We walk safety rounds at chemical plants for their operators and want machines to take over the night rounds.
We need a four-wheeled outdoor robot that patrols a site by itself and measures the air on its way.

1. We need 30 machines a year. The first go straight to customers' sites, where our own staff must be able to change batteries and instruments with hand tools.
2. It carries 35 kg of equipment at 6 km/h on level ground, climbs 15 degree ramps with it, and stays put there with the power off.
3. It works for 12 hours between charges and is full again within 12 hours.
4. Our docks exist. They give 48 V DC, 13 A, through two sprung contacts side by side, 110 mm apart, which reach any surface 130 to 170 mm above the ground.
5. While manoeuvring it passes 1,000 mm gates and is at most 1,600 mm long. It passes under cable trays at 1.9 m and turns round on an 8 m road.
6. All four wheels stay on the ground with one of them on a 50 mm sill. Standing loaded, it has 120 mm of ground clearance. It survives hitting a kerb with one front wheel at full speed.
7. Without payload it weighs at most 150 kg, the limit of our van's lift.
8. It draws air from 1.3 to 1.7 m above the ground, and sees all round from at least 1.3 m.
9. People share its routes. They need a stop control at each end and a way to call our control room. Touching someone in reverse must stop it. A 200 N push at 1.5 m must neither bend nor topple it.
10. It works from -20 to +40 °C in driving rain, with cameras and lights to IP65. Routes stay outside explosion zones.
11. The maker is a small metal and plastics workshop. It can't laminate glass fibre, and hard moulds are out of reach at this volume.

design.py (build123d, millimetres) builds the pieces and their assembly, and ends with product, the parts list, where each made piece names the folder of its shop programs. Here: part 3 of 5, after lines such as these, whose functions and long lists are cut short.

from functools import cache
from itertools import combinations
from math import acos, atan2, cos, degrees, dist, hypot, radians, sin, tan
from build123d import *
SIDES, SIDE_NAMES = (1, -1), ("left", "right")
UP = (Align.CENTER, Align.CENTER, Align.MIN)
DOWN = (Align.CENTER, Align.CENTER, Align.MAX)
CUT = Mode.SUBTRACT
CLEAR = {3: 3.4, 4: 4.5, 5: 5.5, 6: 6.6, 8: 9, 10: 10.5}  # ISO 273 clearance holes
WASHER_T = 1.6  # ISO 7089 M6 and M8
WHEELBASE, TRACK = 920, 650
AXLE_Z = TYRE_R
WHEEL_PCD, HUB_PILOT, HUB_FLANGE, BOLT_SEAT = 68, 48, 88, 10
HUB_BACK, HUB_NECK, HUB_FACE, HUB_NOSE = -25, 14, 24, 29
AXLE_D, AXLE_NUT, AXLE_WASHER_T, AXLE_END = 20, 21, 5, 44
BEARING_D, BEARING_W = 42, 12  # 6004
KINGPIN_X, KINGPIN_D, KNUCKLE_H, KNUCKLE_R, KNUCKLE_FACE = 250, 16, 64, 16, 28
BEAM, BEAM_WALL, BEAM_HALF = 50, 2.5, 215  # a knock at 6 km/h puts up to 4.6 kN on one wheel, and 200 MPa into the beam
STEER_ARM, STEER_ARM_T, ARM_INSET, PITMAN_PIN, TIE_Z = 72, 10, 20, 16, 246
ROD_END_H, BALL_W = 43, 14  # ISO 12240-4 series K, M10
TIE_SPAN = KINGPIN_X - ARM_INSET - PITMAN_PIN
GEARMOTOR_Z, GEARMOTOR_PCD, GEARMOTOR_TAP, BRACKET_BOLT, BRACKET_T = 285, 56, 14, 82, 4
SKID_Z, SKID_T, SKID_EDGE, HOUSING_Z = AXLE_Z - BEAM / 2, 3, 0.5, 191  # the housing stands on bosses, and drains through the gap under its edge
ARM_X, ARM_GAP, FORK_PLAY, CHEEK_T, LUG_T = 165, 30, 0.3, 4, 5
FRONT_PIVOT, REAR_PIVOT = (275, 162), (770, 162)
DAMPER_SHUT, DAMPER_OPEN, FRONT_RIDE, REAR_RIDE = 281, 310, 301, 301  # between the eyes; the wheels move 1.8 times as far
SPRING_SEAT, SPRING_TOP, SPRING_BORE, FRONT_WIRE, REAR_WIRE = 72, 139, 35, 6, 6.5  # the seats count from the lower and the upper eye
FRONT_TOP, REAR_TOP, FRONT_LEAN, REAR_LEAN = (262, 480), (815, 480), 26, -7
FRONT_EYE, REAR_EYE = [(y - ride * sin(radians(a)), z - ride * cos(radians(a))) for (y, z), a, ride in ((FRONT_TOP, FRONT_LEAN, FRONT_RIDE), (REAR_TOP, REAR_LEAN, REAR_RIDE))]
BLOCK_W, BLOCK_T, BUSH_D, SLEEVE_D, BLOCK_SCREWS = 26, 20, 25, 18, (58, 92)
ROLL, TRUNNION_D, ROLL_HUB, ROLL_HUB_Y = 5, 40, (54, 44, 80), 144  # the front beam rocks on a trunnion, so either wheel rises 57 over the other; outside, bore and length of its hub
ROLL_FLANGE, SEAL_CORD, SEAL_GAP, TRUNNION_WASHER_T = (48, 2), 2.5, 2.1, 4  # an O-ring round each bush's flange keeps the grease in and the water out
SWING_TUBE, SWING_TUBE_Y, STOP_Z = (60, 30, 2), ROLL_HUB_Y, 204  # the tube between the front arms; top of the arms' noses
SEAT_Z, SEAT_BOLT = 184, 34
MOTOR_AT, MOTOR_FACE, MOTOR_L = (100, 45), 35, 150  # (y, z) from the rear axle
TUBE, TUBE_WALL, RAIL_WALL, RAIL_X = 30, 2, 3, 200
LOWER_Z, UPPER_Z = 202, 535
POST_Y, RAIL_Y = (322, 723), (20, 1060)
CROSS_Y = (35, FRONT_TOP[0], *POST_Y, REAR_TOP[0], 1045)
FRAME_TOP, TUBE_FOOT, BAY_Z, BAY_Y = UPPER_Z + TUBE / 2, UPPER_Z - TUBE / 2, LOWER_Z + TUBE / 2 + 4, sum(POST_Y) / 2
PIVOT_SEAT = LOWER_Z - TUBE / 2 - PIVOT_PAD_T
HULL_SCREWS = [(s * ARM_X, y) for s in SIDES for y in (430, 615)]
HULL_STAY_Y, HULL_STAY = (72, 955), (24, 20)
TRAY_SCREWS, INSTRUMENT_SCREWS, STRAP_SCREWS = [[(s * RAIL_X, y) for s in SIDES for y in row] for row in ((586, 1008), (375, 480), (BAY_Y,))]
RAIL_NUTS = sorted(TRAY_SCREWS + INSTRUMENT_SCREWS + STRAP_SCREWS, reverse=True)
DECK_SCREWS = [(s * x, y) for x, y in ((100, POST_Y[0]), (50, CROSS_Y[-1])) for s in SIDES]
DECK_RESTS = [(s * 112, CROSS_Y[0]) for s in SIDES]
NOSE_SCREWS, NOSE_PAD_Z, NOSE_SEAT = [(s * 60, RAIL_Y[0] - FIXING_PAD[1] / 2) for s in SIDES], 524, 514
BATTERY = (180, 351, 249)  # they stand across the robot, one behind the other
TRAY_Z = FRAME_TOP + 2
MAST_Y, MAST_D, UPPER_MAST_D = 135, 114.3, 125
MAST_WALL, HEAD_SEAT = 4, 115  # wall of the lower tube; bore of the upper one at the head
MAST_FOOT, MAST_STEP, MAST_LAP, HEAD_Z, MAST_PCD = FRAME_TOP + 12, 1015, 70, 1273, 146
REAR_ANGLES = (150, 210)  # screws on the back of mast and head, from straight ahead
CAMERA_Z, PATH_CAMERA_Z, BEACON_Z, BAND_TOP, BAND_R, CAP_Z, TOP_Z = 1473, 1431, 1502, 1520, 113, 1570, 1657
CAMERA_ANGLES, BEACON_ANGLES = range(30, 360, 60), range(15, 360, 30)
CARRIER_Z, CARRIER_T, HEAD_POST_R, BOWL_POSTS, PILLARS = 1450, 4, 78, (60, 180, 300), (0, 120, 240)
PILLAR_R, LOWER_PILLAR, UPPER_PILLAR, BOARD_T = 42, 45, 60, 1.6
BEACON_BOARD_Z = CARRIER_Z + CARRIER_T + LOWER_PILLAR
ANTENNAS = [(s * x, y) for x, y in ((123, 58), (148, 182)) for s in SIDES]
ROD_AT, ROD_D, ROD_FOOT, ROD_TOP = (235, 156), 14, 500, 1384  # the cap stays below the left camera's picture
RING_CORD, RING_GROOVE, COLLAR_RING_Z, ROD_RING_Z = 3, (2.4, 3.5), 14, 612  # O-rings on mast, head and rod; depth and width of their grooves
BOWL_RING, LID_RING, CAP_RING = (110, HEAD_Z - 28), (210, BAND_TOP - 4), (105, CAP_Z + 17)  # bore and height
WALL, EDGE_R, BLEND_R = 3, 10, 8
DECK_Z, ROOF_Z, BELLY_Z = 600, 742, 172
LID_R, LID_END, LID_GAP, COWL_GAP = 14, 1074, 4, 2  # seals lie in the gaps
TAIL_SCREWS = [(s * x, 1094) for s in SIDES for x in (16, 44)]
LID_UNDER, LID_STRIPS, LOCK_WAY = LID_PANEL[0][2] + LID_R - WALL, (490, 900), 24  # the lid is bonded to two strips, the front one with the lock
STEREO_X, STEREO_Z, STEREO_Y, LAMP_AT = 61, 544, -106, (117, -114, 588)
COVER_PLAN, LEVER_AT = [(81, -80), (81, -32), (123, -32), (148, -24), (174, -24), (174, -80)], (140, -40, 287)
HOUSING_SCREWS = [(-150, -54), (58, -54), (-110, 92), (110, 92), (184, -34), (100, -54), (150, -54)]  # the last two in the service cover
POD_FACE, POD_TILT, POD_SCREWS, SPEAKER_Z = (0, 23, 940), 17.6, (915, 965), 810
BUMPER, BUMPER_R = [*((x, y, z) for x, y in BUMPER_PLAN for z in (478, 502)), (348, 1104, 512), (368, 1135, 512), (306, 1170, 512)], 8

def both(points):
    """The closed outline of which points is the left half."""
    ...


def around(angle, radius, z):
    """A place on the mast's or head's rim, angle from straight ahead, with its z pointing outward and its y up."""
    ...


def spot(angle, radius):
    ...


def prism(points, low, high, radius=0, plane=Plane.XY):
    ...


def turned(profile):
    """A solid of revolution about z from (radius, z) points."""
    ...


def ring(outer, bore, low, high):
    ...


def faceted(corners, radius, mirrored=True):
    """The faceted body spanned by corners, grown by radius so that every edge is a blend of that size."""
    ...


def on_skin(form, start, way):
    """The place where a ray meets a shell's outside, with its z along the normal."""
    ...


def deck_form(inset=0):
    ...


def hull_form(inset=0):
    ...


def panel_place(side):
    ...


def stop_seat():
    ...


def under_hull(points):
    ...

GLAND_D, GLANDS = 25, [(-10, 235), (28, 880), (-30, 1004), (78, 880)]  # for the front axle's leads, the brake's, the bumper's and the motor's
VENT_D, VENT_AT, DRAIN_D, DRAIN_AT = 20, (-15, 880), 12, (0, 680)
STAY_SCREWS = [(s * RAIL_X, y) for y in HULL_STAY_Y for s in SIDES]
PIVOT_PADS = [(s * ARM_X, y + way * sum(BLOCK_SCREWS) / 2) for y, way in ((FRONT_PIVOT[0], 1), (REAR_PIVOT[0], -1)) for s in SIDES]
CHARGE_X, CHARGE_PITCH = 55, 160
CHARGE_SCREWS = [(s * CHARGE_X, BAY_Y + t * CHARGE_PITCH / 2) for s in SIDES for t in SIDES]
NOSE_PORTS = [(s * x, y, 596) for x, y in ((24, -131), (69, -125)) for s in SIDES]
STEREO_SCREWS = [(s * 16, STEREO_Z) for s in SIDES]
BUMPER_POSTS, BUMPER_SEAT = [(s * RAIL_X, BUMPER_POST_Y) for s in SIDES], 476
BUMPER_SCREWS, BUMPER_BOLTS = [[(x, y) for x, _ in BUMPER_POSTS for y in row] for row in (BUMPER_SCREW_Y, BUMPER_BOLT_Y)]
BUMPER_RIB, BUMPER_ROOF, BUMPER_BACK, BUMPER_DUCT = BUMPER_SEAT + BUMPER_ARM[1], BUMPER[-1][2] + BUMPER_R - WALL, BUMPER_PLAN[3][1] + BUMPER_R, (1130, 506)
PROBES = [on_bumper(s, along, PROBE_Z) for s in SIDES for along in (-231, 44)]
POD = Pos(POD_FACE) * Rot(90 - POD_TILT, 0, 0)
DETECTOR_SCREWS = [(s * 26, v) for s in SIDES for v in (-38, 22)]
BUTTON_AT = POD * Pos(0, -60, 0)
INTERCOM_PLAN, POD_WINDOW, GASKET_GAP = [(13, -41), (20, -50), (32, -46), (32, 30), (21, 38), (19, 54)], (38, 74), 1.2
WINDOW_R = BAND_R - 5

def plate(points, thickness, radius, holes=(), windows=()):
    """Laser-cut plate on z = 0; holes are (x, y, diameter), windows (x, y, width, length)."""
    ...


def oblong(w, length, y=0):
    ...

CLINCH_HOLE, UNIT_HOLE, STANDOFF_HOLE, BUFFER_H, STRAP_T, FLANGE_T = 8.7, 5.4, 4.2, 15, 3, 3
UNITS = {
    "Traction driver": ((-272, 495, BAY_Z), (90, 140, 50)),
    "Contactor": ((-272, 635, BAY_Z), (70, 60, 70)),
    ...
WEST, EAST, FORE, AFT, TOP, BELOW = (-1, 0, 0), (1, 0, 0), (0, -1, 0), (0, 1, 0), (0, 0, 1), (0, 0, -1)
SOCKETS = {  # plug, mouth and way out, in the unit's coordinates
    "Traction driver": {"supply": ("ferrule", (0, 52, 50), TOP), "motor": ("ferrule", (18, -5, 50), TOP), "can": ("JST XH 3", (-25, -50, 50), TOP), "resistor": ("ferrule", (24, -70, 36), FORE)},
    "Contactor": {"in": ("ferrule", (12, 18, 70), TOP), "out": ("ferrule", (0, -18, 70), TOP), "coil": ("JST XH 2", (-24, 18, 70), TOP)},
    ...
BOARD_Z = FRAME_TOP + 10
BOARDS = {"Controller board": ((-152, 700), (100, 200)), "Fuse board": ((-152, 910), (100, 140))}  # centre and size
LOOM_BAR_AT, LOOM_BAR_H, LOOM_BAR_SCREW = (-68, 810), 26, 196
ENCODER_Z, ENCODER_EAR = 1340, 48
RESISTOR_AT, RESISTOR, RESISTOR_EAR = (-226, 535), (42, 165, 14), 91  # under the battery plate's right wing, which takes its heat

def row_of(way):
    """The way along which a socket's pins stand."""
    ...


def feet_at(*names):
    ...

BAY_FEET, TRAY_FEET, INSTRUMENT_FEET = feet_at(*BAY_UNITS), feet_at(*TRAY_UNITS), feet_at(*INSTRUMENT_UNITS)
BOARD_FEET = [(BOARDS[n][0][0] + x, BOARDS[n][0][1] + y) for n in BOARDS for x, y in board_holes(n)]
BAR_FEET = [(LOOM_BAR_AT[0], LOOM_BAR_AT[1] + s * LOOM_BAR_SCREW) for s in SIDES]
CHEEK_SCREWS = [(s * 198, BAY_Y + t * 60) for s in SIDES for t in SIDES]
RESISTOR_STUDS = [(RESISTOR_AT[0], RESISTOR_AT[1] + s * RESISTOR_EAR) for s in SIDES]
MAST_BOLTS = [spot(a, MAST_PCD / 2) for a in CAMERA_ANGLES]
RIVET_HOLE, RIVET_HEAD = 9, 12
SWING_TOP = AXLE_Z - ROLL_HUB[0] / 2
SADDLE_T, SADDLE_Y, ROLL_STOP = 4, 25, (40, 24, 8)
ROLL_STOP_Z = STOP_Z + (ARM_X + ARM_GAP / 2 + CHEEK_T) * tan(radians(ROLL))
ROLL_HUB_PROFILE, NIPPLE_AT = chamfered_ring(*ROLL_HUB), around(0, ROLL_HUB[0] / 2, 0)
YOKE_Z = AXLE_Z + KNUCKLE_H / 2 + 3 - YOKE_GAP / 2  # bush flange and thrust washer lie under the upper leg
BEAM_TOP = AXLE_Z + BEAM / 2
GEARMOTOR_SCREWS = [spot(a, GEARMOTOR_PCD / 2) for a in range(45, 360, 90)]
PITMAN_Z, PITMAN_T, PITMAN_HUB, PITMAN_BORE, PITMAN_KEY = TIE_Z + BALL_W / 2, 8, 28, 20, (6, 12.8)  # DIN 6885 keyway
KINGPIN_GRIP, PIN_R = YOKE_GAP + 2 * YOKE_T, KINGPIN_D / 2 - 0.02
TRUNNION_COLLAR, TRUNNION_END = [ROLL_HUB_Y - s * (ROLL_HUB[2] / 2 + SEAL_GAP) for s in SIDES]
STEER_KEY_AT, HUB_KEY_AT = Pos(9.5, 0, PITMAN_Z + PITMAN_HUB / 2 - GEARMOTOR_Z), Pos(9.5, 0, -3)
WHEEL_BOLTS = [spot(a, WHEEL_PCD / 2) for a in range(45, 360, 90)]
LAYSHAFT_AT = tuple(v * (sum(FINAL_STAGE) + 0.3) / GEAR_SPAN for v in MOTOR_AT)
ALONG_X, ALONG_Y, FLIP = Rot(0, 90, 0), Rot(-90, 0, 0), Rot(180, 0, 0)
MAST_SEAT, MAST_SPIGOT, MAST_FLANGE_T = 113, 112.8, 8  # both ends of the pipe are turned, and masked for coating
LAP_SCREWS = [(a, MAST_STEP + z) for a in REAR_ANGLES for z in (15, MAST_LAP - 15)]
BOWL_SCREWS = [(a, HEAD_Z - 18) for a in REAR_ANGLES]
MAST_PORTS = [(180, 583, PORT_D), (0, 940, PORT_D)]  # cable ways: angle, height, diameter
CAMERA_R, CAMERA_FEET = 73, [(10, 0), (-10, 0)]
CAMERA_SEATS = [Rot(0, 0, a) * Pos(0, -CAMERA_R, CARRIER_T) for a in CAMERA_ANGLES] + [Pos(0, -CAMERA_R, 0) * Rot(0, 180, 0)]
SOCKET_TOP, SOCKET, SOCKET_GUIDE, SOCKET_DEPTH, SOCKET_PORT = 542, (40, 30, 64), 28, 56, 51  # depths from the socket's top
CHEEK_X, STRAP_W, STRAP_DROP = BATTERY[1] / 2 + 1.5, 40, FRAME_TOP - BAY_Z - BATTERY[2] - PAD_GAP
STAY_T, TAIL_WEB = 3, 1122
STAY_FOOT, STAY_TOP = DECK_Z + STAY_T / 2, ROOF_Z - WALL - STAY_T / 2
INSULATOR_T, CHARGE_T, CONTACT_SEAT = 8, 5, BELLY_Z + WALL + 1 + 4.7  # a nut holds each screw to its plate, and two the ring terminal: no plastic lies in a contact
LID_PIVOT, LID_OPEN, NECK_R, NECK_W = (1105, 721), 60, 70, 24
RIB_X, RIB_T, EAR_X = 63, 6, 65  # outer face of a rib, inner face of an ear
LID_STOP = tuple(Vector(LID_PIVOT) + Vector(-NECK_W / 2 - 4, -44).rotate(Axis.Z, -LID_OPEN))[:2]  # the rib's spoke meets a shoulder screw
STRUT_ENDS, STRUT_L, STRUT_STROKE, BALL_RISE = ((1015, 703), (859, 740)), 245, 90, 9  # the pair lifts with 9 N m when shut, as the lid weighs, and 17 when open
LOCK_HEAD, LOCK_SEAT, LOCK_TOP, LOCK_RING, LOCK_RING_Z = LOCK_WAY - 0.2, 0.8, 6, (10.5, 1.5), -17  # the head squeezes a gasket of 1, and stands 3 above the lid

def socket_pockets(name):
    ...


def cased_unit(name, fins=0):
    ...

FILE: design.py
def make_brake_resistor():
    w, length, h = RESISTOR
    with BuildPart() as case:
        Box(w, length, h, align=UP)
        chamfer(case.edges().filter_by(Axis.Y).group_by(Axis.Z)[-1], 2)
        add(plate(oblong(w, 2 * RESISTOR_EAR + 14), 2, 3, [(0, s * RESISTOR_EAR, CLEAR[4]) for s in SIDES]))
    return case.part


def make_main_switch():
    with BuildPart() as case:
        add(cased_unit("Main switch"))
        with Locations((0, 0, UNITS["Main switch"][1][2])):
            add([ring(12.1, 0, -12, 0), ring(18.2, 0, -12, -8.9)], mode=CUT)
    return case.part


def make_switch_knob():
    with BuildPart() as knob:
        add([turned([(0, -11.9), (9, -11.9), (9, -9), (6, -9), (6, 0.1), (25, 0.1), (24, 6), (0, 6)]), prism(oblong(13, 46), 6, 24, 5)])  # a collar keeps it in the case
        fillet(knob.edges().group_by(Axis.Z)[-1], 3)
    return knob.part


TERMINALS, TERMINAL_H, STUD_L, FUSE_H = [(42, s * 140) for s in SIDES], 4, 22, 10  # plus, minus
FUSE_COLLAR = 10.3  # fits the bore of an M10 lug


def make_battery():
    with BuildPart() as battery:
        add(prism(oblong(*BATTERY[:2]), 0, BATTERY[2], 8))
        chamfer(battery.edges().group_by(Axis.Z)[-1], 3)
        with Locations(*[(*p, BATTERY[2]) for p in TERMINALS]):
            Cylinder(10, TERMINAL_H, align=UP)
            Cylinder(4, TERMINAL_H + STUD_L, align=UP)  # M8 stud
        with Locations(*[(0, s * 85, BATTERY[2]) for s in SIDES]):  # sunk grips
            Box(100, 60, 32, align=DOWN, mode=CUT)
            Box(100, 16, 10, align=DOWN)
        add(socket_pockets("Battery"), mode=CUT)
    return battery.part


def make_terminal_fuse():
    return plate(oblong(22, 22), FUSE_H, 3, [(0, 0, FUSE_COLLAR + 0.2)])


def make_terminal_nut():
    """A steel nut in a closed plastic hood."""
    with BuildPart() as nut:
        add([ring(22, 0, 0, 4), hexagon(17, 14), turned([(0, 14), (8, 14), (7, STUD_L + 4), (0, STUD_L + 4)])])
        Cylinder(4, 8, align=UP, mode=CUT)
        add(ring(9, 0, 8, STUD_L + 2), mode=CUT)
    return nut.part


def make_fuse_nut():
    """A steel nut moulded into glass-filled phenolic. Its floor and its collar, which reaches through lug and fuse, part both from the live stud."""
    with BuildPart() as nut:
        add([ring(FUSE_COLLAR, 0, 0.5 - FUSE_H, 0), ring(22, 0, 0, 4), hexagon(17, 14), turned([(0, 14), (8, 14), (7, 18), (0, 18)])])
        add([ring(8.3, 0, -FUSE_H, 2), ring(8, 0, 2, 10), ring(9, 0, 10, 14)], mode=CUT)
    return nut.part


def make_camera():
    with BuildPart() as camera:
        Box(32, 22, 36, align=UP)
        with Locations(*[(x, 0, 36) for x in (-10, -5, 0, 5, 10)]):
            Box(2, 22, 8, mode=CUT)
        with Locations(Pos(0, -11, CAMERA_Z - CARRIER_Z - CARRIER_T) * Rot(90, 0, 0)):
            add(turned([(0, 0), (6, 0), (6, 8), (9, 10), (9, 18), (7, 18), (0, 16)]))  # M12 x 0.5 lens
        with Locations(*CAMERA_FEET):
            Cylinder(1.5, 8, align=UP, mode=CUT)
        add(socket_pockets("Camera"), mode=CUT)
    return camera.part


def make_stereo_camera():
    with BuildPart() as camera:
        Box(160, 26, 34, align=(Align.CENTER, Align.MIN, Align.CENTER))
        with Locations(*[(s * STEREO_X, 0, 0) for s in SIDES]):
            Cylinder(9, 9, rotation=(90, 0, 0))
        with Locations(*[(x, 0, 0) for x, _ in STEREO_SCREWS]):
            Cylinder(CLEAR[4] / 2, 60, rotation=(90, 0, 0), mode=CUT)
        add(socket_pockets("Stereo camera"), mode=CUT)
    return camera.part


def make_video_encoder():
    with BuildPart() as case:
        add(prism(oblong(76, 76), 0, 28, 12))
        add(plate(oblong(2 * ENCODER_EAR + 14, 20), 3, 5, [(s * ENCODER_EAR, 0, CLEAR[4]) for s in SIDES]))
        add(socket_pockets("Video encoder"), mode=CUT)
    return case.part


def make_intercom():
    with BuildPart() as panel:
        add(plate(both(INTERCOM_PLAN), 4, 3, [(x, y, CLEAR[3]) for x, y in DETECTOR_SCREWS]))
        add(prism(oblong(36, 72), -12, 0))
        add(prism(oblong(38, 56, -6), 4, 8, 5))
        with Locations((0, -6, 8)), GridLocations(18, 38, 2, 2):  # keys round the display
            Cylinder(4, 2.4)
        with Locations((0, -6, 8)):
            Box(30, 22, 1, mode=CUT)
        with Locations((0, 26, 4)):  # microphone
            Box(18, 2, 2, mode=CUT)
        with Locations(*[(s * 8, 40, 4) for s in SIDES]):  # status lights
            Box(9, 20, 2)
        add(socket_pockets("Intercom"), mode=CUT)
    return panel.part


def make_stub_antenna():
    with BuildPart() as antenna:
        add(turned([(0, -11), (6, -11), (6, 0), (14.5, 0), (14, 6), (7, 24), (5.5, 30), (5.5, 77), (0, 77)]))
        fillet(antenna.edges().sort_by(Axis.Z)[-1], 4)
    return antenna.part


def make_stop_lever():
    with BuildPart() as lever:
        add(turned([(0, -30), (7.5, -30), (7.5, -12), (8, -12), (8, 0), (11, 0), (10, 5), (0, 5)]))
        add(faceted([(3, 8, 6), (3, 6, 12), (6, -14, 6), (6, -14, 15)], 3))
    return lever.part


def make_stop_button():
    return turned([(0, -48), (10.5, -48), (10.5, -13), (11, -13), (11, 0), (15, 0), (15, 11), (10, 11), (10, 20), (20, 22), (20, 33), (15, 38), (0, 39)])


def panel_part(head, rise, body, depth):
    """A lamp, button or plug with a domed head on z = 0 and its body behind."""
    return turned([(0, -depth), (body / 2 - 0.5, -depth), (body / 2, 0.5 - depth), (body / 2, 0), (head / 2, 0), (head / 2 - 0.5, 0.7 * rise), (0.35 * head, 0.7 * rise), (0.3 * head, rise), (0, rise)])


def make_loudspeaker():
    with BuildPart() as speaker:
        add(panel_part(32, 2, 27.8, 12))
        for radius, count in ((4, 6), (8, 12), (12.5, 18)):  # grille
            with Locations((0, 0, 0.5)), PolarLocations(radius, count):
                Cylinder(1.1, 3, align=UP, mode=CUT)
    return speaker.part


def cable_gland(bore):
    """Its insert has a hole for each cable"""
    with BuildPart() as gland:
        add([ring(GLAND_D, 0, -10, 10), hexagon(30, 5), Pos(0, 0, 10) * hexagon(30, 12), turned([(0, 22), (14, 22), (13, 27), (9, 30), (0, 30)])])
        add(turned([(0, -10), (9, -10), (9, 12), (bore / 2, 14), (bore / 2, 30), (0, 30)]), mode=CUT)
    return gland.part


MOUNT_H = 4


def make_tie_mount():
    with BuildPart() as saddle:
        add(prism(oblong(16, 12), 0, 1, 2))
        Box(9, 5, MOUNT_H, align=UP)
        with Locations((0, 0, 1)):
            Box(5, 20, 1.8, align=UP, mode=CUT)
    return saddle.part


def make_rubber_buffer():
    return turned([(2, 0), (7.5, 0), (7.5, BUFFER_H), (2, BUFFER_H), (2, BUFFER_H + 10), (0, BUFFER_H + 10), (0, 5), (2, 5)])


# ---------------------------------------------------------------- fasteners
def hexagon(flats, height):
    with BuildPart() as bar:
        with BuildSketch():
            RegularPolygon(flats / 2, 6, major_radius=False)
        extrude(amount=height)
    return bar.part


@cache
def screw(standard, d, length):
    """ISO 4762 cap, 7380 button, 10642 countersunk or 4017 hexagon head; the shank points to -z."""
    r = d / 2
    shank = [(0, -length), (r - 0.4, -length), (r, 0.4 - length)]
    with BuildPart() as bolt:
        if standard == 4017:
            add([turned([*shank, (r, 0), (0, 0)]), hexagon(*{6: (10, 4), 8: (13, 5.3), 10: (16, 6.4)}[d])])
        else:
            if standard == 4762:
                rim, top, flats = {3: 2.75, 4: 3.5, 5: 4.25, 6: 5, 8: 6.5, 10: 8}[d], d, {3: 2.5, 4: 3, 5: 4, 6: 5, 8: 6, 10: 8}[d]
                head = [(r, 0), (rim, 0), (rim, 0.9 * top), (0.9 * rim, top)]
            elif standard == 7380:
                rim, top, flats = {3: 2.85, 4: 3.8, 5: 4.75, 6: 5.25}[d], 0.55 * d, {3: 2, 4: 2.5, 5: 3, 6: 4}[d]
                head = [(r, 0), (rim, 0), (0.9 * rim, 0.4 * top), (0.5 * rim, top)]
            else:
                top, flats, head = 0, d - 2, [(r, -0.62 * d), (1.12 * d, 0)]
            add(turned([*shank, *head, (0, top)]))
            add(Pos(0, 0, top - 0.4 * d) * hexagon(flats, d), mode=CUT)
    return bolt.part


def plain_nut(d, flats, height):
    with BuildPart() as nut:
        add(hexagon(flats, height))
        Cylinder(d / 2, height, align=UP, mode=CUT)
    return nut.part


@cache
def lock_nut(d):
    """ISO 10511"""
    flats, height, top = {4: (7, 3.2, 5), 5: (8, 4.7, 6.2), 6: (10, 5.2, 7), 8: (13, 6.8, 9.2), 10: (16, 8.4, 11.4), 12: (18, 10.8, 14.4)}[d]
    return plain_nut(d, flats, height) + turned([(d / 2, height), (0.47 * flats, height), (0.4 * flats, top), (d / 2, top)])


def clinch_nut(d, hole, body, height):
    return turned([(d / 2, -0.9), (hole / 2, -0.9), (hole / 2, 0), (body / 2, 0), (body / 2, height), (d / 2, height)])


def make_rivet_nut():
    r, head = RIVET_HOLE / 2, RIVET_HEAD / 2
    return turned([(3, -15), (r - 0.4, -15), (r, -14.6), (r, r - head), (head, 0), (3.6, 0), (3.6, -8), (3, -8)])


def make_shoulder_screw():
    """ISO 7379, 8 x 10; the shoulder stands on z = 0."""
    with BuildPart() as bolt:
        add(turned([(0, -11), (2.6, -11), (3, -10.6), (3, 0), (3.99, 0), (3.99, 10), (6.5, 10), (6.5, 15), (6, 15.5), (0, 15.5)]))
        add(Pos(0, 0, 12.2) * hexagon(4, 4), mode=CUT)
    return bolt.part


def o_ring(bore, cord=RING_CORD):
    with BuildPart() as seal:
        Torus((bore + cord) / 2, cord / 2)
    return seal.part


def make_upper_pillar():
    with BuildPart() as pillar:
        add(hexagon(7, UPPER_PILLAR))
        Cylinder(2, 8, align=DOWN)
        with Locations((0, 0, UPPER_PILLAR)):
            Cylinder(2, 10, align=DOWN, mode=CUT)
    return pillar.part


# ---------------------------------------------------------------- where each copy stands
HOME, MAST = Pos(), Pos(0, MAST_Y, 0)
CORNERS = [(s, y) for y in (0, WHEELBASE) for s in SIDES]  # front left, front right, rear left, rear right
WHEELS = [Pos(s * TRACK / 2, y, AXLE_Z) * Rot(0, s * 90, 0) for s, y in CORNERS]
KNUCKLES = [Pos(s * KINGPIN_X, 0, AXLE_Z) for s in SIDES]
PIVOTS, EYES, TOPS = [[(s * ARM_X, *p) for p in pair for s in SIDES] for pair in ((FRONT_PIVOT, REAR_PIVOT), (FRONT_EYE, REAR_EYE), (FRONT_TOP, REAR_TOP))]
DAMPERS = [Pos(eye) * Rot(-lean, 0, 0) for eye, lean in zip(EYES, (FRONT_LEAN, FRONT_LEAN, REAR_LEAN, REAR_LEAN))]
RIDES = (FRONT_RIDE, FRONT_RIDE, REAR_RIDE, REAR_RIDE)
TRUNNION = Pos(0, 0, AXLE_Z) * ALONG_Y
BATTERIES = [Pos(0, BAY_Y - s * BATTERY[0] / 2, BAY_Z) * Rot(0, 0, 90 * s) for s in SIDES]  # front, rear
BALLS = [(s * x, STEER_ARM, TIE_Z) for s in SIDES for x in (PITMAN_PIN, KINGPIN_X - ARM_INSET)]
ROD_ENDS = [Pos(p) * Rot(0, 0, a) for p, a in zip(BALLS, (0, 180, 180, 0))]
REAR_AXLE = Pos(0, WHEELBASE, AXLE_Z)
MOTOR = REAR_AXLE * Pos(MOTOR_FACE, *MOTOR_AT) * ALONG_X
GEARMOTOR, CARRIER = Pos(0, 0, GEARMOTOR_Z), MAST * Pos(0, 0, CARRIER_Z)
STRUT_LEAN = degrees(atan2(STRUT_ENDS[0][0] - STRUT_ENDS[1][0], STRUT_ENDS[1][1] - STRUT_ENDS[0][1]))
STRUTS = [Pos(s * (EAR_X + STAY_T + BALL_RISE), *STRUT_ENDS[0]) * Rot(STRUT_LEAN, 0, 0) * Rot(0, 0, 90 - 90 * s) for s in SIDES]
LOCK = Pos(0, LID_STRIPS[0], LID_UNDER) * Rot(0, 0, 90)
SIDE_ON = Plane.YZ.location  # a flat piece's x runs aft, its y up
INTAKE = Pos(ROD_AT[0] - SOCKET[0] / 2, ROD_AT[1], SOCKET_TOP - SOCKET_PORT) * Rot(0, -90, 0)


def under_deck(x, y):
    seat = on_skin(deck_form(), (x, y, 900), BELOW) * Pos(0, 0, -WALL)
    normal = Vector(heading(seat, BELOW))
    return "Deck-1", point(seat), tuple(normal), tuple((Vector(AFT) - normal * normal.Y).normalized())

@cache
def tie_mounts():
    """Host, seat, its normal and the way of the bundle. The looms run outside the rails and leave the batteries' way free"""
    outside = RAIL_X + TUBE / 2
    return {
        "motor post": ("Post-4", (-ARM_X - TUBE / 2, POST_Y[1], 480), WEST, AFT),
        "motor frame": ("Cross tube-4", (70, REAR_TOP[0], TUBE_FOOT), BELOW, AFT),
        "lamps aft": ("Cross tube-1", (-92, FRONT_TOP[0], FRAME_TOP), TOP, AFT),
        "lamps fore": ("Cross tube-5", (-88, CROSS_Y[0], FRAME_TOP), TOP, AFT),
        "stereo aft": ("Cross tube-1", (88, FRONT_TOP[0], FRAME_TOP), TOP, AFT),
        "stereo fore": ("Cross tube-5", (88, CROSS_Y[0], FRAME_TOP), TOP, AFT),
        "mast": ("Mast plate-1", (0, 260, MAST_FOOT), TOP, AFT),
        "mast flange": ("Mast flange-1", (0, 210, MAST_FOOT + MAST_FLANGE_T), TOP, AFT),
        "mast top": ("Lower mast-1", (0, MAST_Y + MAST_D / 2 - MAST_WALL - 0.35, MAST_STEP + MAST_LAP / 2), FORE, TOP),
        "hose": ("Cross tube-1", (158, FRONT_TOP[0], FRAME_TOP), TOP, AFT),
        "control": ("Upper rail-2", (-outside, 690, UPPER_Z), WEST, TOP),
        "traction": ("Upper rail-2", (-RAIL_X, 615, TUBE_FOOT), BELOW, EAST),
        "charge": ("Upper rail-1", (RAIL_X, 615, TUBE_FOOT), BELOW, EAST),
        "satellite": ("Upper rail-1", (outside, 760, UPPER_Z), EAST, AFT),
        **{name: ("Battery strap-1", (s * 72, BAY_Y, FRAME_TOP - STRAP_DROP + STRAP_T), TOP, AFT) for name, s in zip(("battery", "link"), SIDES)},
        "dock inner": ("Sill-1", (85, POST_Y[0] + TUBE / 2, LOWER_Z - 4), AFT, EAST),
        "dock outer": ("Battery plate-1", (272, 428, BAY_Z), TOP, AFT),
        "brake axle": ("Traction stator-1", (MOTOR * Pos(-66, 0, 40)).position, TOP, EAST),
        "brake frame": ("Cross tube-4", (28, REAR_TOP[0] + TUBE / 2, UPPER_Z), AFT, TOP),
        **{f"{side} corner": ("Cross tube-2", (s * 135, POST_Y[0] - TUBE / 2, UPPER_Z + 5), FORE, EAST) for side, s in zip(SIDE_NAMES, SIDES)},
        **{f"{side} {place}": (f"Upper rail-{k}", (s * outside, y, UPPER_Z), (s, 0, 0), AFT) for k, (side, s) in enumerate(zip(SIDE_NAMES, SIDES), 1) for place, y in (("fore", 375), ("middle", 460), ("aft", 545))},
        **{f"aerials {place}": under_deck(x, y) for place, x, y in (("left", 150, 245), ("right", -125, 235), ("fore", 275, 420), ("middle", 268, 560), ("aft", 270, 800))},
        **{name: ("Equipment tray-1", (x, y, TRAY_Z), TOP, along) for name, x, y, along in (("computer", 10, 938, EAST), ("router", 10, 965, EAST), ("supply", -44, 790, AFT), ("exhaust", -88, 700, AFT))},
        **{f"bumper {side}": ("Bumper-1", (s * 150, BUMPER_DUCT[0], BUMPER_ROOF), BELOW, EAST) for side, s in zip(SIDE_NAMES, SIDES)},
        "bumper middle": ("Bumper-1", (-30, 1096, BUMPER[0][2] - BUMPER_R), BELOW, AFT),
    }


def on_level(points, z, turn=HOME):
    return [Pos(x, y, z) * turn for x, y in points]


def on_ear(points, offset, way):
    """Places on both hinge ears, offset outward from their inner faces, that point outward (way 1) or inward (-1)."""
    return [Pos(s * (EAR_X + offset), *p) * Rot(0, 90 * s * way, 0) for p in points for s in SIDES]


def across(points, reach):
    """Bolt or nut, inboard (reach < 0) or outboard on a pin across the robot, with its z pointing away from the joint."""
    return [Pos(p) * Rot(0, 90 if p[0] * reach > 0 else -90, 0) * Pos(0, 0, abs(reach)) for p in points]


@cache
def places():
    cheek_out, lug_out = ARM_GAP / 2 + CHEEK_T, ARM_GAP / 2 + LUG_T
    cheeks = [Pos(s * ARM_X + x, 0, 0) * SIDE_ON for s in SIDES for x in (-cheek_out, ARM_GAP / 2)]
    crosses = [Pos(0, y, UPPER_Z) * ALONG_X for y in CROSS_Y]
    yoke_top, yoke_foot = [[Pos(s * KINGPIN_X, 0, YOKE_Z + t * KINGPIN_GRIP / 2) * FLIP for s in SIDES] for t in SIDES]
    charge_z, ball_low, ball_high = BELLY_Z - INSULATOR_T, TIE_Z - BALL_W / 2, TIE_Z + BALL_W / 2
    posts, pillars = [spot(a, HEAD_POST_R) for a in BOWL_POSTS], [spot(a, PILLAR_R) for a in PILLARS]
    ears, forward = [(s * ENCODER_EAR, 0) for s in SIDES], Rot(90, 0, 0)
    stays = [Pos(x - HULL_STAY[1] / 2, y, TUBE_FOOT) * SIDE_ON for x, y in STAY_SCREWS]
    hull_seats, glands = on_level(HULL_SCREWS, BELLY_Z, FLIP) + under_hull(STAY_SCREWS), under_hull(GLANDS)
    flaps = [on_skin(hull_form(), p.position, heading(p)) for p in DAMPERS]
    springs, terminals = [p * Pos(0, 0, SPRING_SEAT) for p in DAMPERS], [[p * Pos(*t, BATTERY[2] + TERMINAL_H) for p in BATTERIES] for t in TERMINALS]
    over = [Pos(x, y, ball_high + PITMAN_T * (abs(x) == PITMAN_PIN)) for x, y, _ in BALLS]
    under = [Pos(x, y, ball_low - STEER_ARM_T * (abs(x) > PITMAN_PIN)) * FLIP for x, y, _ in BALLS]
    return {
        "Upper rail": on_level([(s * RAIL_X, sum(RAIL_Y) / 2) for s in SIDES], UPPER_Z, ALONG_Y),
        "Cross tube": crosses[1:-1] + crosses[:1] + crosses[-1:],
        "Post": on_level([(s * ARM_X, y) for y in POST_Y for s in SIDES], (LOWER_Z + UPPER_Z) / 2),
        "Lower rail": on_level([(s * ARM_X, BAY_Y) for s in SIDES], LOWER_Z, ALONG_Y),
        "Sill": on_level([(0, y) for y in POST_Y], LOWER_Z, ALONG_X),
        "Mast plate": [MAST * Pos(0, 0, FRAME_TOP)],
        "Battery plate": [Pos(0, 0, LOWER_Z + TUBE / 2)],
        "Damper lug": [Pos(p) * Pos(x, 0, 0) * SIDE_ON for p in TOPS for x in (-lug_out, ARM_GAP / 2)],
        "Pivot pad": on_level(PIVOT_PADS, PIVOT_SEAT),
        "Fixing pad": on_level(HULL_SCREWS, BELLY_Z + WALL) + on_level(NOSE_SCREWS, NOSE_PAD_Z),
        "Rivet nut": on_level(RAIL_NUTS, FRAME_TOP), "Front hull stay": stays[:2], "Rear hull stay": stays[2:],
        "Deck post": on_level(DECK_SCREWS + DECK_RESTS, FRAME_TOP),
        "Clinch nut": on_level(CHEEK_SCREWS, LOWER_Z + TUBE / 2, FLIP) + on_level(TAIL_SCREWS, STAY_TOP - STAY_T / 2, FLIP),
        **{name: [Pos(centre)] for name, (centre, _) in UNITS.items()},
        "Switch knob": [Pos(UNITS["Main switch"][0]) * Pos(0, 0, UNITS["Main switch"][1][2])],
        "Brake resistor": on_level([RESISTOR_AT], LOWER_Z + TUBE / 2, FLIP), "Resistor stud": on_level(RESISTOR_STUDS, BAY_Z, FLIP), "Resistor nut": on_level(RESISTOR_STUDS, LOWER_Z + TUBE / 2 - 2, FLIP),
        "Unit screw": on_level(BAY_FEET, BAY_Z + FLANGE_T) + on_level(TRAY_FEET + INSTRUMENT_FEET, TRAY_Z + FLANGE_T),
        "Unit nut": on_level(BAY_FEET, LOWER_Z + TUBE / 2, FLIP) + on_level(TRAY_FEET + INSTRUMENT_FEET, FRAME_TOP, FLIP),
        "Flange nut": on_level(feet_at("Gas analyser"), TRAY_Z + BUFFER_H + FLANGE_T),
        "Battery": BATTERIES, "Terminal fuse": terminals[0], "Fuse nut": [p * Pos(0, 0, FUSE_H) for p in terminals[0]], "Terminal nut": terminals[1],
        "Battery strap": [Pos(0, BAY_Y, FRAME_TOP)], "Keeper": [Pos(0, BAY_Y, FRAME_TOP + STRAP_T)], "Strap screw": on_level(STRAP_SCREWS, FRAME_TOP + STRAP_T + STAY_T),
        "Battery cheek": [Pos(0, BAY_Y, BAY_Z) * Rot(0, 0, a) for a in (0, 180)], "Cheek screw": on_level(CHEEK_SCREWS, BAY_Z + 2),
        "Battery pad": on_level([(s * 158, BAY_Y) for s in SIDES], FRAME_TOP - STRAP_DROP, FLIP)
                       + [Pos(s * ARM_X, y + t * TUBE / 2, z) * Rot(-90 * t, 0, 0) for y, t in zip(POST_Y, SIDES) for s in SIDES for z in (270, 420)],
        "Hull": [HOME], "Deck": [HOME], "Cowl": [HOME], "Lid": [HOME], "Nose": [HOME], "Bumper": [HOME], "Tail cap": [HOME], "Intercom pod": [HOME], "Rod foot": [HOME], "Front housing": [HOME], "Service cover": [HOME],
        "Upper panel": [panel_place(s) for s in SIDES], "Lower panel": [panel_place(s) for s in SIDES],
        "Hull screw": [p * Pos(0, 0, 2) for p in hull_seats], "Shell washer": hull_seats + on_level(DECK_SCREWS[:2], DECK_Z), "Shell spacer": hull_seats + on_level(DECK_SCREWS, DECK_Z),
        "Pad gasket": on_level(PIVOT_PADS, BELLY_Z, FLIP), "Post gasket": under_hull(BUMPER_POSTS), "Drain valve": on_level([DRAIN_AT], BELLY_Z, FLIP),
        "Beam sleeve": on_level([(s * BRACKET_BOLT, 0) for s in SIDES], SKID_Z + BEAM_WALL),
        "Mast bush": [MAST * around(a, MAST_D / 2, z) for a, z, _ in MAST_PORTS],
        "Gland": glands[:-1], "Motor gland": glands[-1:], "Gland nut": [p * Pos(0, 0, -WALL) * FLIP for p in glands], "Exhaust vent": under_hull([VENT_AT]),
        "Tie mount": [Plane(seat, x_dir=along, z_dir=normal).location for _, seat, normal, along in tie_mounts().values()],
        "Insulator": [Pos(0, 0, charge_z)],
        "Charging plate": on_level([(s * CHARGE_X, BAY_Y) for s in SIDES], charge_z, FLIP),
        "Contact screw": on_level(CHARGE_SCREWS, charge_z - CHARGE_T, FLIP),
        "Contact washer": on_level(CHARGE_SCREWS, BELLY_Z + WALL), "Contact nut": on_level(CHARGE_SCREWS, charge_z) + on_level(CHARGE_SCREWS, BELLY_Z + WALL + 1),
        "Stud nut": on_level(CHARGE_SCREWS[::2], CONTACT_SEAT) + on_level(CHARGE_SCREWS[1::2], CONTACT_SEAT + 1),
        "Pivot block": [Pos(p) * Rot(0, 0, 180 * (p[1] > BAY_Y)) * SIDE_ON for p in PIVOTS],
        "Block screw": on_level([(x, y + s * (BLOCK_SCREWS[1] - BLOCK_SCREWS[0]) / 2) for x, y in PIVOT_PADS for s in SIDES], PIVOT_SEAT - BLOCK_T, FLIP),
        "Pivot bush": [Pos(p) * ALONG_X for p in PIVOTS],
        "Pivot sleeve": [Pos(p) * ALONG_X for p in PIVOTS + EYES + TOPS],
        "Pivot bolt": across(PIVOTS, -cheek_out) + across(EYES, cheek_out) + across(TOPS, -lug_out),  # the lower damper bolts point inboard, away from the tyres
        "Pivot nut": across(PIVOTS, cheek_out) + across(EYES, -cheek_out) + across(TOPS, lug_out),
        "Damper rod": DAMPERS, "Damper body": [p * Pos(0, 0, ride) for p, ride in zip(DAMPERS, RIDES)], "Spring seat": springs,
        "Spring collar": [p * Pos(0, 0, ride - SPRING_TOP) for p, ride in zip(DAMPERS, RIDES)], "Coil spring": springs[:2], "Rear spring": springs[2:],
        "Splash flap": flaps[:2], "Rear splash flap": flaps[2:],
        "Axle beam": [Pos(0, 0, AXLE_Z) * ALONG_X],
        "Yoke": [Pos(s * KINGPIN_X, 0, YOKE_Z) * Rot(0, 0, 90 - 90 * s) for s in SIDES],
        "Front cheek": cheeks, "Rear cheek": cheeks,
        "Swing tube": [Pos(0, SWING_TUBE_Y, SWING_TOP - SWING_TUBE[1] / 2) * SIDE_ON], "Saddle": on_level([(0, SWING_TUBE_Y + s * SADDLE_Y) for s in SIDES], SWING_TOP, forward),
        "Trunnion": [TRUNNION], "Roll hub": [TRUNNION * Pos(0, 0, ROLL_HUB_Y)], "Roll bush": [TRUNNION * Pos(0, 0, ROLL_HUB_Y) * turn * Pos(0, 0, ROLL_HUB[2] / 2) for turn in (HOME, FLIP)],
        "Trunnion washer": [TRUNNION * Pos(0, 0, TRUNNION_END)], "Trunnion nut": [TRUNNION * Pos(0, 0, TRUNNION_END + TRUNNION_WASHER_T)],
        "Roll seal": [TRUNNION * Pos(0, 0, ROLL_HUB_Y) * turn * Pos(0, 0, (ROLL_HUB[2] + SEAL_GAP) / 2) for turn in (HOME, FLIP)], "Hub nipple": [TRUNNION * Pos(0, 0, ROLL_HUB_Y) * NIPPLE_AT],
        "Roll stop": on_level([(s * (ARM_X + 10), (BEAM + ROLL_STOP[1]) / 2) for s in SIDES], ROLL_STOP_Z),
        "Knuckle": [p * Rot(0, 0, 90 - 90 * s) for p, s in zip(KNUCKLES, SIDES)],
        "Stub axle": WHEELS[:2],
        "Steering arm": [Pos(s * KINGPIN_X, 0, ball_low - STEER_ARM_T / 2) * Rot(0, 90 - 90 * s, 0) for s in SIDES],
        "Kingpin bush": [p * turn * Pos(0, 0, KNUCKLE_H / 2) for p in KNUCKLES for turn in (HOME, FLIP)],
        "Thrust washer": [p * Pos(0, 0, KNUCKLE_H / 2 + 1) for p in KNUCKLES],
        "Kingpin": yoke_top, "Kingpin washer": yoke_foot, "Kingpin nut": [p * Pos(0, 0, 2.5) for p in yoke_foot],
        "Motor bracket": [Pos(0, 0, BEAM_TOP)],
        "Skid plate": [Pos(0, 0, SKID_Z - SKID_T)],
        "Bracket bolt": on_level([(s * BRACKET_BOLT, 0) for s in SIDES], SKID_Z - SKID_T, FLIP),
        "Bracket nut": on_level([(s * BRACKET_BOLT, 0) for s in SIDES], BEAM_TOP + BRACKET_T),
        "Steering gearmotor": [GEARMOTOR], "Steering shaft": [GEARMOTOR], "Steering key": [GEARMOTOR * STEER_KEY_AT],
        "Gearmotor screw": on_level(GEARMOTOR_SCREWS, GEARMOTOR_Z - BRACKET_T, FLIP),
        "Pitman arm": [Pos(0, 0, PITMAN_Z)], "Pitman washer": [Pos(0, 0, PITMAN_Z) * FLIP], "Pitman screw": [Pos(0, 0, PITMAN_Z - 3) * FLIP],
        "Tie rod": [Pos(s * (PITMAN_PIN + TIE_SPAN / 2), STEER_ARM, TIE_Z) * ALONG_X for s in SIDES],
        "Rod end": ROD_ENDS, "Rod end ball": ROD_ENDS, "Jam nut": [p * Pos(ROD_END_H + 5, 0, 0) * Rot(0, -90, 0) for p in ROD_ENDS],
        "Ball bolt": [under[0], over[1], under[2], over[3]], "Ball nut": [over[0], under[1], over[2], under[3]],  # the inner heads pass over the trunnion
        "Housing insert": on_level(HOUSING_SCREWS, SKID_Z, FLIP), "Housing screw": on_level(HOUSING_SCREWS, SKID_Z - SKID_T, FLIP),
        "Stop lever": [Pos(LEVER_AT) * forward], "Lever nut": [Pos(LEVER_AT) * Pos(0, WALL, 0) * ALONG_Y],
        "Front hub": WHEELS[:2], "Rear hub": WHEELS[2:], "Hub key": [p * HUB_KEY_AT for p in WHEELS[2:]],
        **dict.fromkeys(("Bearing outer ring", "Bearing inner ring"), [p * q for p in WHEELS[:2] for q in (Pos(0, 0, HUB_BACK + BEARING_W) * FLIP, Pos(0, 0, AXLE_NUT - BEARING_W))]),
        "Bearing spacer": [p * Pos(0, 0, (HUB_BACK + AXLE_NUT) / 2) for p in WHEELS[:2]],
        "Axle washer": [p * Pos(0, 0, AXLE_NUT) for p in WHEELS], "Axle nut": [p * Pos(0, 0, AXLE_NUT + AXLE_WASHER_T) for p in WHEELS],
        "Tyre": WHEELS, "Rim": WHEELS, "Dust cap": WHEELS,
        "Wheel bolt": [p * Pos(x, y, HUB_FACE + BOLT_SEAT) for p in WHEELS for x, y in WHEEL_BOLTS],
        "Axle seat": on_level([(s * ARM_X, WHEELBASE) for s in SIDES], SEAT_Z - 12),
        "Seat screw": on_level([(s * ARM_X, WHEELBASE + t * SEAT_BOLT) for s in SIDES for t in SIDES], SEAT_Z + 14),
        "Transaxle case": [REAR_AXLE], "Half shaft": WHEELS[2:], "Differential": [REAR_AXLE * ALONG_X], "Layshaft": [REAR_AXLE * Pos(0, *LAYSHAFT_AT) * ALONG_X],
        "Traction stator": [MOTOR], "Traction rotor": [MOTOR],
        "Brake body": [MOTOR * Pos(0, 0, MOTOR_L)], "Brake disc": [MOTOR * Pos(0, 0, MOTOR_L + 0.2)], "Motor encoder": [MOTOR * Pos(0, 0, MOTOR_L + 36)],
        "Nose washer": on_level(NOSE_SCREWS, NOSE_SEAT, FLIP), "Nose screw": on_level(NOSE_SCREWS, NOSE_SEAT - WASHER_T, FLIP),
        "Stereo camera": [Pos(0, STEREO_Y + 6, STEREO_Z)],
        "Stereo insert": [Pos(x, STEREO_Y + 6, z) * ALONG_Y for x, z in STEREO_SCREWS],
        "Stereo screw": [Pos(x, STEREO_Y + 32, z) * ALONG_Y for x, z in STEREO_SCREWS],
        "Stereo window": [Pos(s * STEREO_X, STEREO_Y, STEREO_Z) * forward for s in SIDES],
        "Headlamp": [Pos(s * LAMP_AT[0], *LAMP_AT[1:]) * forward for s in SIDES],
        "Marker lamp": [Pos(p) * forward for p in NOSE_PORTS],
        "Bumper post": on_level(BUMPER_POSTS, BUMPER_RIB), "Bumper arm": on_level([(x, 0) for x, _ in BUMPER_POSTS], BUMPER_SEAT), "Bumper insert": on_level(BUMPER_SCREWS, BUMPER_RIB, FLIP),
        "Bumper screw": on_level(BUMPER_SCREWS, BUMPER_SEAT, FLIP), "Bumper washer": on_level(BUMPER_BOLTS, BUMPER_SEAT, FLIP), "Bumper bolt": on_level(BUMPER_BOLTS, BUMPER_SEAT - WASHER_T, FLIP),
        "Sonar probe": PROBES, "Safety edge": [HOME],
        **dict.fromkeys(("Equipment tray", "Instrument tray"), [Pos(0, 0, FRAME_TOP)]), "Tray screw": on_level(TRAY_SCREWS + INSTRUMENT_SCREWS, TRAY_Z),
        "Rubber buffer": on_level(feet_at("Gas analyser"), TRAY_Z), "Buffer screw": on_level(feet_at("Gas analyser"), FRAME_TOP, FLIP),
        "Board standoff": on_level(BOARD_FEET, FRAME_TOP), "Board screw": on_level(BOARD_FEET, BOARD_Z + BOARD_T),
        **{name: on_level([centre], BOARD_Z) for name, (centre, _) in BOARDS.items()},
        "Loom bar": on_level([LOOM_BAR_AT], TRAY_Z, Rot(0, 0, 90)), "Bar screw": on_level(BAR_FEET, TRAY_Z + 2), "Bar nut": on_level(BAR_FEET, FRAME_TOP, FLIP),
        "Stub antenna": on_level(ANTENNAS, DECK_Z),
        "Antenna nut": on_level(ANTENNAS, DECK_Z - WALL, FLIP) + [MAST * Pos(0, 0, CAP_Z - 6) * FLIP],
        "Rod socket": on_level([ROD_AT], SOCKET_TOP), "Hose fitting": [INTAKE],
        "Intake rod": on_level([ROD_AT], ROD_FOOT), "Rod ring": on_level([ROD_AT], ROD_RING_Z), "Rod tip": on_level([ROD_AT], ROD_TOP),
        "Tail stay": [Rot(0, 0, 90)],
        "Deck screw": on_level(DECK_SCREWS[:2], DECK_Z + 2) + on_level(DECK_SCREWS[2:], DECK_Z + STAY_T),
        "Stop button": [stop_seat()], "Stop button nut": [stop_seat() * Pos(0, 0, -WALL) * FLIP],
        "Lid seal": [HOME], "Cowl seal": [HOME], "Belt seal": [HOME], "Nose seal": [HOME], "Tail screw": on_level(TAIL_SCREWS, ROOF_Z + LID_GAP + WALL),
        "Hinge ear": [Pos(x, 0, 0) * SIDE_ON for x in (EAR_X, -EAR_X - STAY_T)], "Lid rib": [Pos(x, 0, 0) * SIDE_ON for x in (RIB_X - RIB_T, -RIB_X)],
        "Lid strip": on_level([(0, y) for y in LID_STRIPS], LID_UNDER - STAY_T),
        "Hinge washer": on_ear((LID_PIVOT, LID_STOP), 0, -1), "Shoulder screw": on_ear((LID_PIVOT, LID_STOP), -WASHER_T, -1),
        "Hinge nut": on_ear((LID_PIVOT, LID_STOP), STAY_T, 1) + on_ear(STRUT_ENDS[:1], 0, -1),
        "Stud spacer": on_ear(STRUT_ENDS[1:], RIB_X - EAR_X, 1), "Ball stud": on_ear(STRUT_ENDS, STAY_T, 1),
        "Gas spring rod": STRUTS, "Gas spring tube": [p * Pos(0, 0, dist(*STRUT_ENDS)) * FLIP for p in STRUTS],
        "Lock barrel": [LOCK], "Lock plug": [LOCK], "Lock gasket": [LOCK], "Lock ring": [LOCK * Pos(0, 0, LOCK_RING_Z)], "Lock cap": [LOCK], "Lock nut": [LOCK * Pos(0, 0, -STAY_T) * FLIP],
        "Lower mast": [MAST * Pos(0, 0, MAST_FOOT)], "Mast flange": [MAST * Pos(0, 0, MAST_FOOT)], "Upper mast": [MAST * Pos(0, 0, MAST_STEP)],
        "Mast bolt": [MAST * p for p in on_level(MAST_BOLTS, MAST_FOOT + MAST_FLANGE_T)],
        "Mast collar": [MAST * Pos(0, 0, DECK_Z)], "Mast ring": [MAST * Pos(0, 0, DECK_Z + COLLAR_RING_Z)],
        "Mast screw": [MAST * around(a, UPPER_MAST_D / 2, z) for a, z in LAP_SCREWS + BOWL_SCREWS],
        "Pod screw": [MAST * around(0, MAST_D / 2 + 6, z) for z in POD_SCREWS],
        "Intercom gasket": [POD], "Intercom": [POD * Pos(0, 0, GASKET_GAP)], "Intercom insert": [POD * Pos(p) for p in DETECTOR_SCREWS], "Intercom screw": [POD * Pos(*p, GASKET_GAP + 4) for p in DETECTOR_SCREWS],
        "Call button": [BUTTON_AT], "Button nut": [BUTTON_AT * Pos(0, 0, -6) * FLIP], "Loudspeaker": [Pos(0, 27, SPEAKER_Z) * forward],
        "Head bowl": [MAST], "Head band": [MAST], "Head lid": [MAST], "Head cap": [MAST],
        "Bowl ring": [MAST * Pos(0, 0, BOWL_RING[1])], "Lid ring": [MAST * Pos(0, 0, LID_RING[1])], "Cap ring": [MAST * Pos(0, 0, CAP_RING[1])],
        "Spigot insert": [MAST * around(a, 57, z) for a, z in BOWL_SCREWS],
        "Bowl insert": [MAST * p for p in on_level(ears, ENCODER_Z) + on_level(posts, CARRIER_Z)],
        "Head screw": [MAST * p for p in on_level(ears, ENCODER_Z + 3) + on_level(posts, CARRIER_Z + CARRIER_T) + on_level(pillars, CARRIER_Z, FLIP) + on_level(pillars, CAP_Z - 4)],
        "Video encoder": [MAST * Pos(0, 0, ENCODER_Z)],
        "Camera carrier": [CARRIER], "Camera": [CARRIER * p for p in CAMERA_SEATS],
        "Camera screw": [CARRIER * p * Pos(x, y, -CARRIER_T) * FLIP for p in CAMERA_SEATS for x, y in CAMERA_FEET],
        "Camera window": [MAST * around(a, WINDOW_R, z) for a, z in [*((a, CAMERA_Z) for a in CAMERA_ANGLES), (0, PATH_CAMERA_Z)]],
        "Lower pillar": [MAST * p for p in on_level(pillars, CARRIER_Z + CARRIER_T)], "Upper pillar": [MAST * p for p in on_level(pillars, BEACON_BOARD_Z + BOARD_T)],
        "Beacon board": [MAST * Pos(0, 0, BEACON_BOARD_Z)], "Beacon lens": [MAST * around(a, BAND_R - 2.5, BEACON_Z) for a in BEACON_ANGLES],
        "Ground plate": [MAST * Pos(0, 0, CAP_Z - 6)], "Satellite antenna": [MAST * Pos(0, 0, CAP_Z - 4)],
        "Cap insert": [MAST * around(a, 57.3, CAP_Z + 7) for a in REAR_ANGLES], "Cap screw": [MAST * around(a, 60.5, CAP_Z + 7) for a in REAR_ANGLES],
    }


def placed(name, piece):
    return [place * piece for place in places()[name]]


def some(name, *numbers):
    """Names of the numbered copies of a piece, or of all."""
    return [f"{name}-{n}" for n in numbers or range(1, len(places()[name]) + 1)]


def every(*names):
    return [copy for name in names for copy in some(name)]


def numbered(number, *names):
    return [f"{name}-{number}" for name in names]


def place_of(copy):
    name, _, number = copy.rpartition("-")
    return places()[name][int(number) - 1]


def point(place, local=(0, 0, 0)):
    return [round(v, 3) for v in (place * Pos(local)).position]


def heading(place, local=TOP):
    return [round(v, 5) for v in (place * Pos(local)).position - place.position]


# ---------------------------------------------------------------- wiring
# Rails: PACK 25.6 V (28.8 on charge) from the two batteries in series, each with a 60 A fuse on its plus stud, through the two-pole main switch under the lid (all 16 mm2, 41 A at most).
#        The fuse block gives 40 A to the contactor (10 mm2), takes 30 A from the charger (6 mm2; dock 48 V, 13 A) and gives 10 A to the fuse board (AWG16).
#        The fuse board gives +24V 7.5 A (controller), +24V_PC 3 A (computer) and +12V 2 A (router, analyser); the controller makes +5V and +3V3; the computer gives USB 5 V and PoE.
#        Its 24 V outlets are Micro-Fit and its 12 V outlets JST VH, so their leads can't be swapped; the router, in reach of the computer's lead, has a terminal plug.
# Each battery reports cell voltages, current, charge and temperature to the computer, by the battery data lead.
#        In frost it turns the charge current into its own heater mats until the cells reach 5 C, and then charges.
# Braking: what a cold or full pack refuses lifts the rail to 29.6 V, where the driver's chopper puts it into the brake resistor (730 W at most; a stop gives 180 J, the 15 degree slope 230 W).
#        The driver sums the resistor's heat, and slows the robot on a long descent until the on-board loads take all.
# CAN and the contactor's coil: by the traction control cable. Brake, encoder and the winding's thermistor: controller J6, by the rear loom.
# Steering motor: controller J2 (4.5 A peak), and its angle sensor: J12, by the front loom, with the stop lever (J3), the lamps (J8) and the beacon (J9, on through the mast). Pump: J10.
# Stop lever and stop button (J4) lie in series in two channels; either channel drops the contactor, the brake and the steering supply, and the computers run on.
# Lamps, beacon, pump, contactor coil and brake each have a fast fuse of their own on the controller, 0.25 to 1.25 A.
# Reversing: only with the wheels straight, as the front ones would swing out past the safety edge; 2 km/h at most, and 0.5 km/h once the sonar sees something within 1 m. The safety edge (J13), pressed or cut, stops the drive within its travel and leaves only forward free.
MAIN, HEAVY, POWER, SUPPLY, SIGNAL = "16 mm2 silicone", "10 mm2 silicone", "6 mm2 silicone", "AWG20", "AWG22"
HEAD_PLUGS = {"video plug": ("RJ45", 0), "satellite plug": ("SMA", -24), "beacon plug": ("JST SM 2", 24)}  # they part under the head, and the slack below lets them out of the mast


def socket(unit, name, copy=1, **more):
    plug, mouth, way = SOCKETS[unit][name]
    place = place_of(f"{unit}-{copy}")
    return {"on": f"{unit}-{copy}", "by": plug, "at": point(place, mouth), "out": heading(place, way), "row": heading(place, row_of(way)), **({"pitch": 10} if plug == "ferrule" else {}), **more}


def end_on(copy, local, way, by="lead", **more):
    return {"on": copy, "by": by, "at": point(place_of(copy), local), "out": heading(place_of(copy), way), **more}


def header(board, ref, **more):
    return {"board": f"{board} board-1", "ref": ref, "keyed": "coloured housing and label", **more}


def stud(battery, pole, way):
    """On the plus stud (pole 0) the lug lies on the fuse, round the collar of the fuse nut, and touches no other metal."""
    at = point(BATTERIES[battery - 1], (*TERMINALS[pole], BATTERY[2] + TERMINAL_H + FUSE_H * (pole == 0)))
    return {"on": f"Battery-{battery}", "by": "ring M8" if pole else "ring M10", "at": at, "out": way, "row": TOP}


def inline(plug, at, way, mates, **more):
    return {"by": plug, "at": at, "out": way, "mates": mates, **more}


def head_plugs(way, other):
    return {name: inline(plug, (x, MAST_Y, 1195), way, f"{other}.{name}") for name, (plug, x) in HEAD_PLUGS.items()}


def tie(mount, d):
    """A cable tie round a bundle d across, on its mount."""
    copy = f"Tie mount-{list(tie_mounts()).index(mount) + 1}"
    return {"tie": copy, "at": point(place_of(copy), (0, 0, MOUNT_H + d / 2)), "along": tie_mounts()[mount][3]}


def bar_tie(y, lift):
    return {"tie": "Loom bar-1", "at": (LOOM_BAR_AT[0], y, TRAY_Z + LOOM_BAR_H + lift), "along": AFT}


def gland(copy):
    return {"by": copy, "at": point(place_of(copy), (0, 0, 22)), "along": heading(place_of(copy))}


def pair(a, b, size, amps, plus, minus="GND"):
    return [[plus, f"{a}.1", f"{b}.1", f"{size} red", amps], [minus, f"{a}.2", f"{b}.2", f"{size} black", amps]]


def cable(kind, d, a, b, nets="", first=1, amps=0.1):
    """nets: of the cores, on the pins of a from first on; a dash skips a pin."""
    used = [(pin, net) for pin, net in enumerate(nets.split(), first) if net != "-"]
    cores = [[net, str(pin), str(k + 1), colour, amps if k < 2 else 0.1] for k, ((pin, net), colour) in enumerate(zip(used, ("brown", "white", "green", "yellow", "grey")))]
    return {"kind": kind, "d": d, "from": a, "to": b, **({"cores": cores} if cores else {})}


def single(name, after, a, b, way, wires=(), cables=()):
    """A harness of one run from a to b; way lists its lengths, points and holds."""
    holds = {f"hold{k}": item for k, item in enumerate(way) if isinstance(item, dict)}
    run = [f"hold{k}" if isinstance(item, dict) else item for k, item in enumerate(way)]
    return {"name": name, "after": after, "ends": {"a": a, "b": b}, "holds": holds, "runs": [["a", *run, "b"]], "wires": list(wires), "cables": list(cables)}


def covered(cover, harness):
    return {**harness, "runs": [{"via": run, "cover": cover} for run in harness["runs"]]}
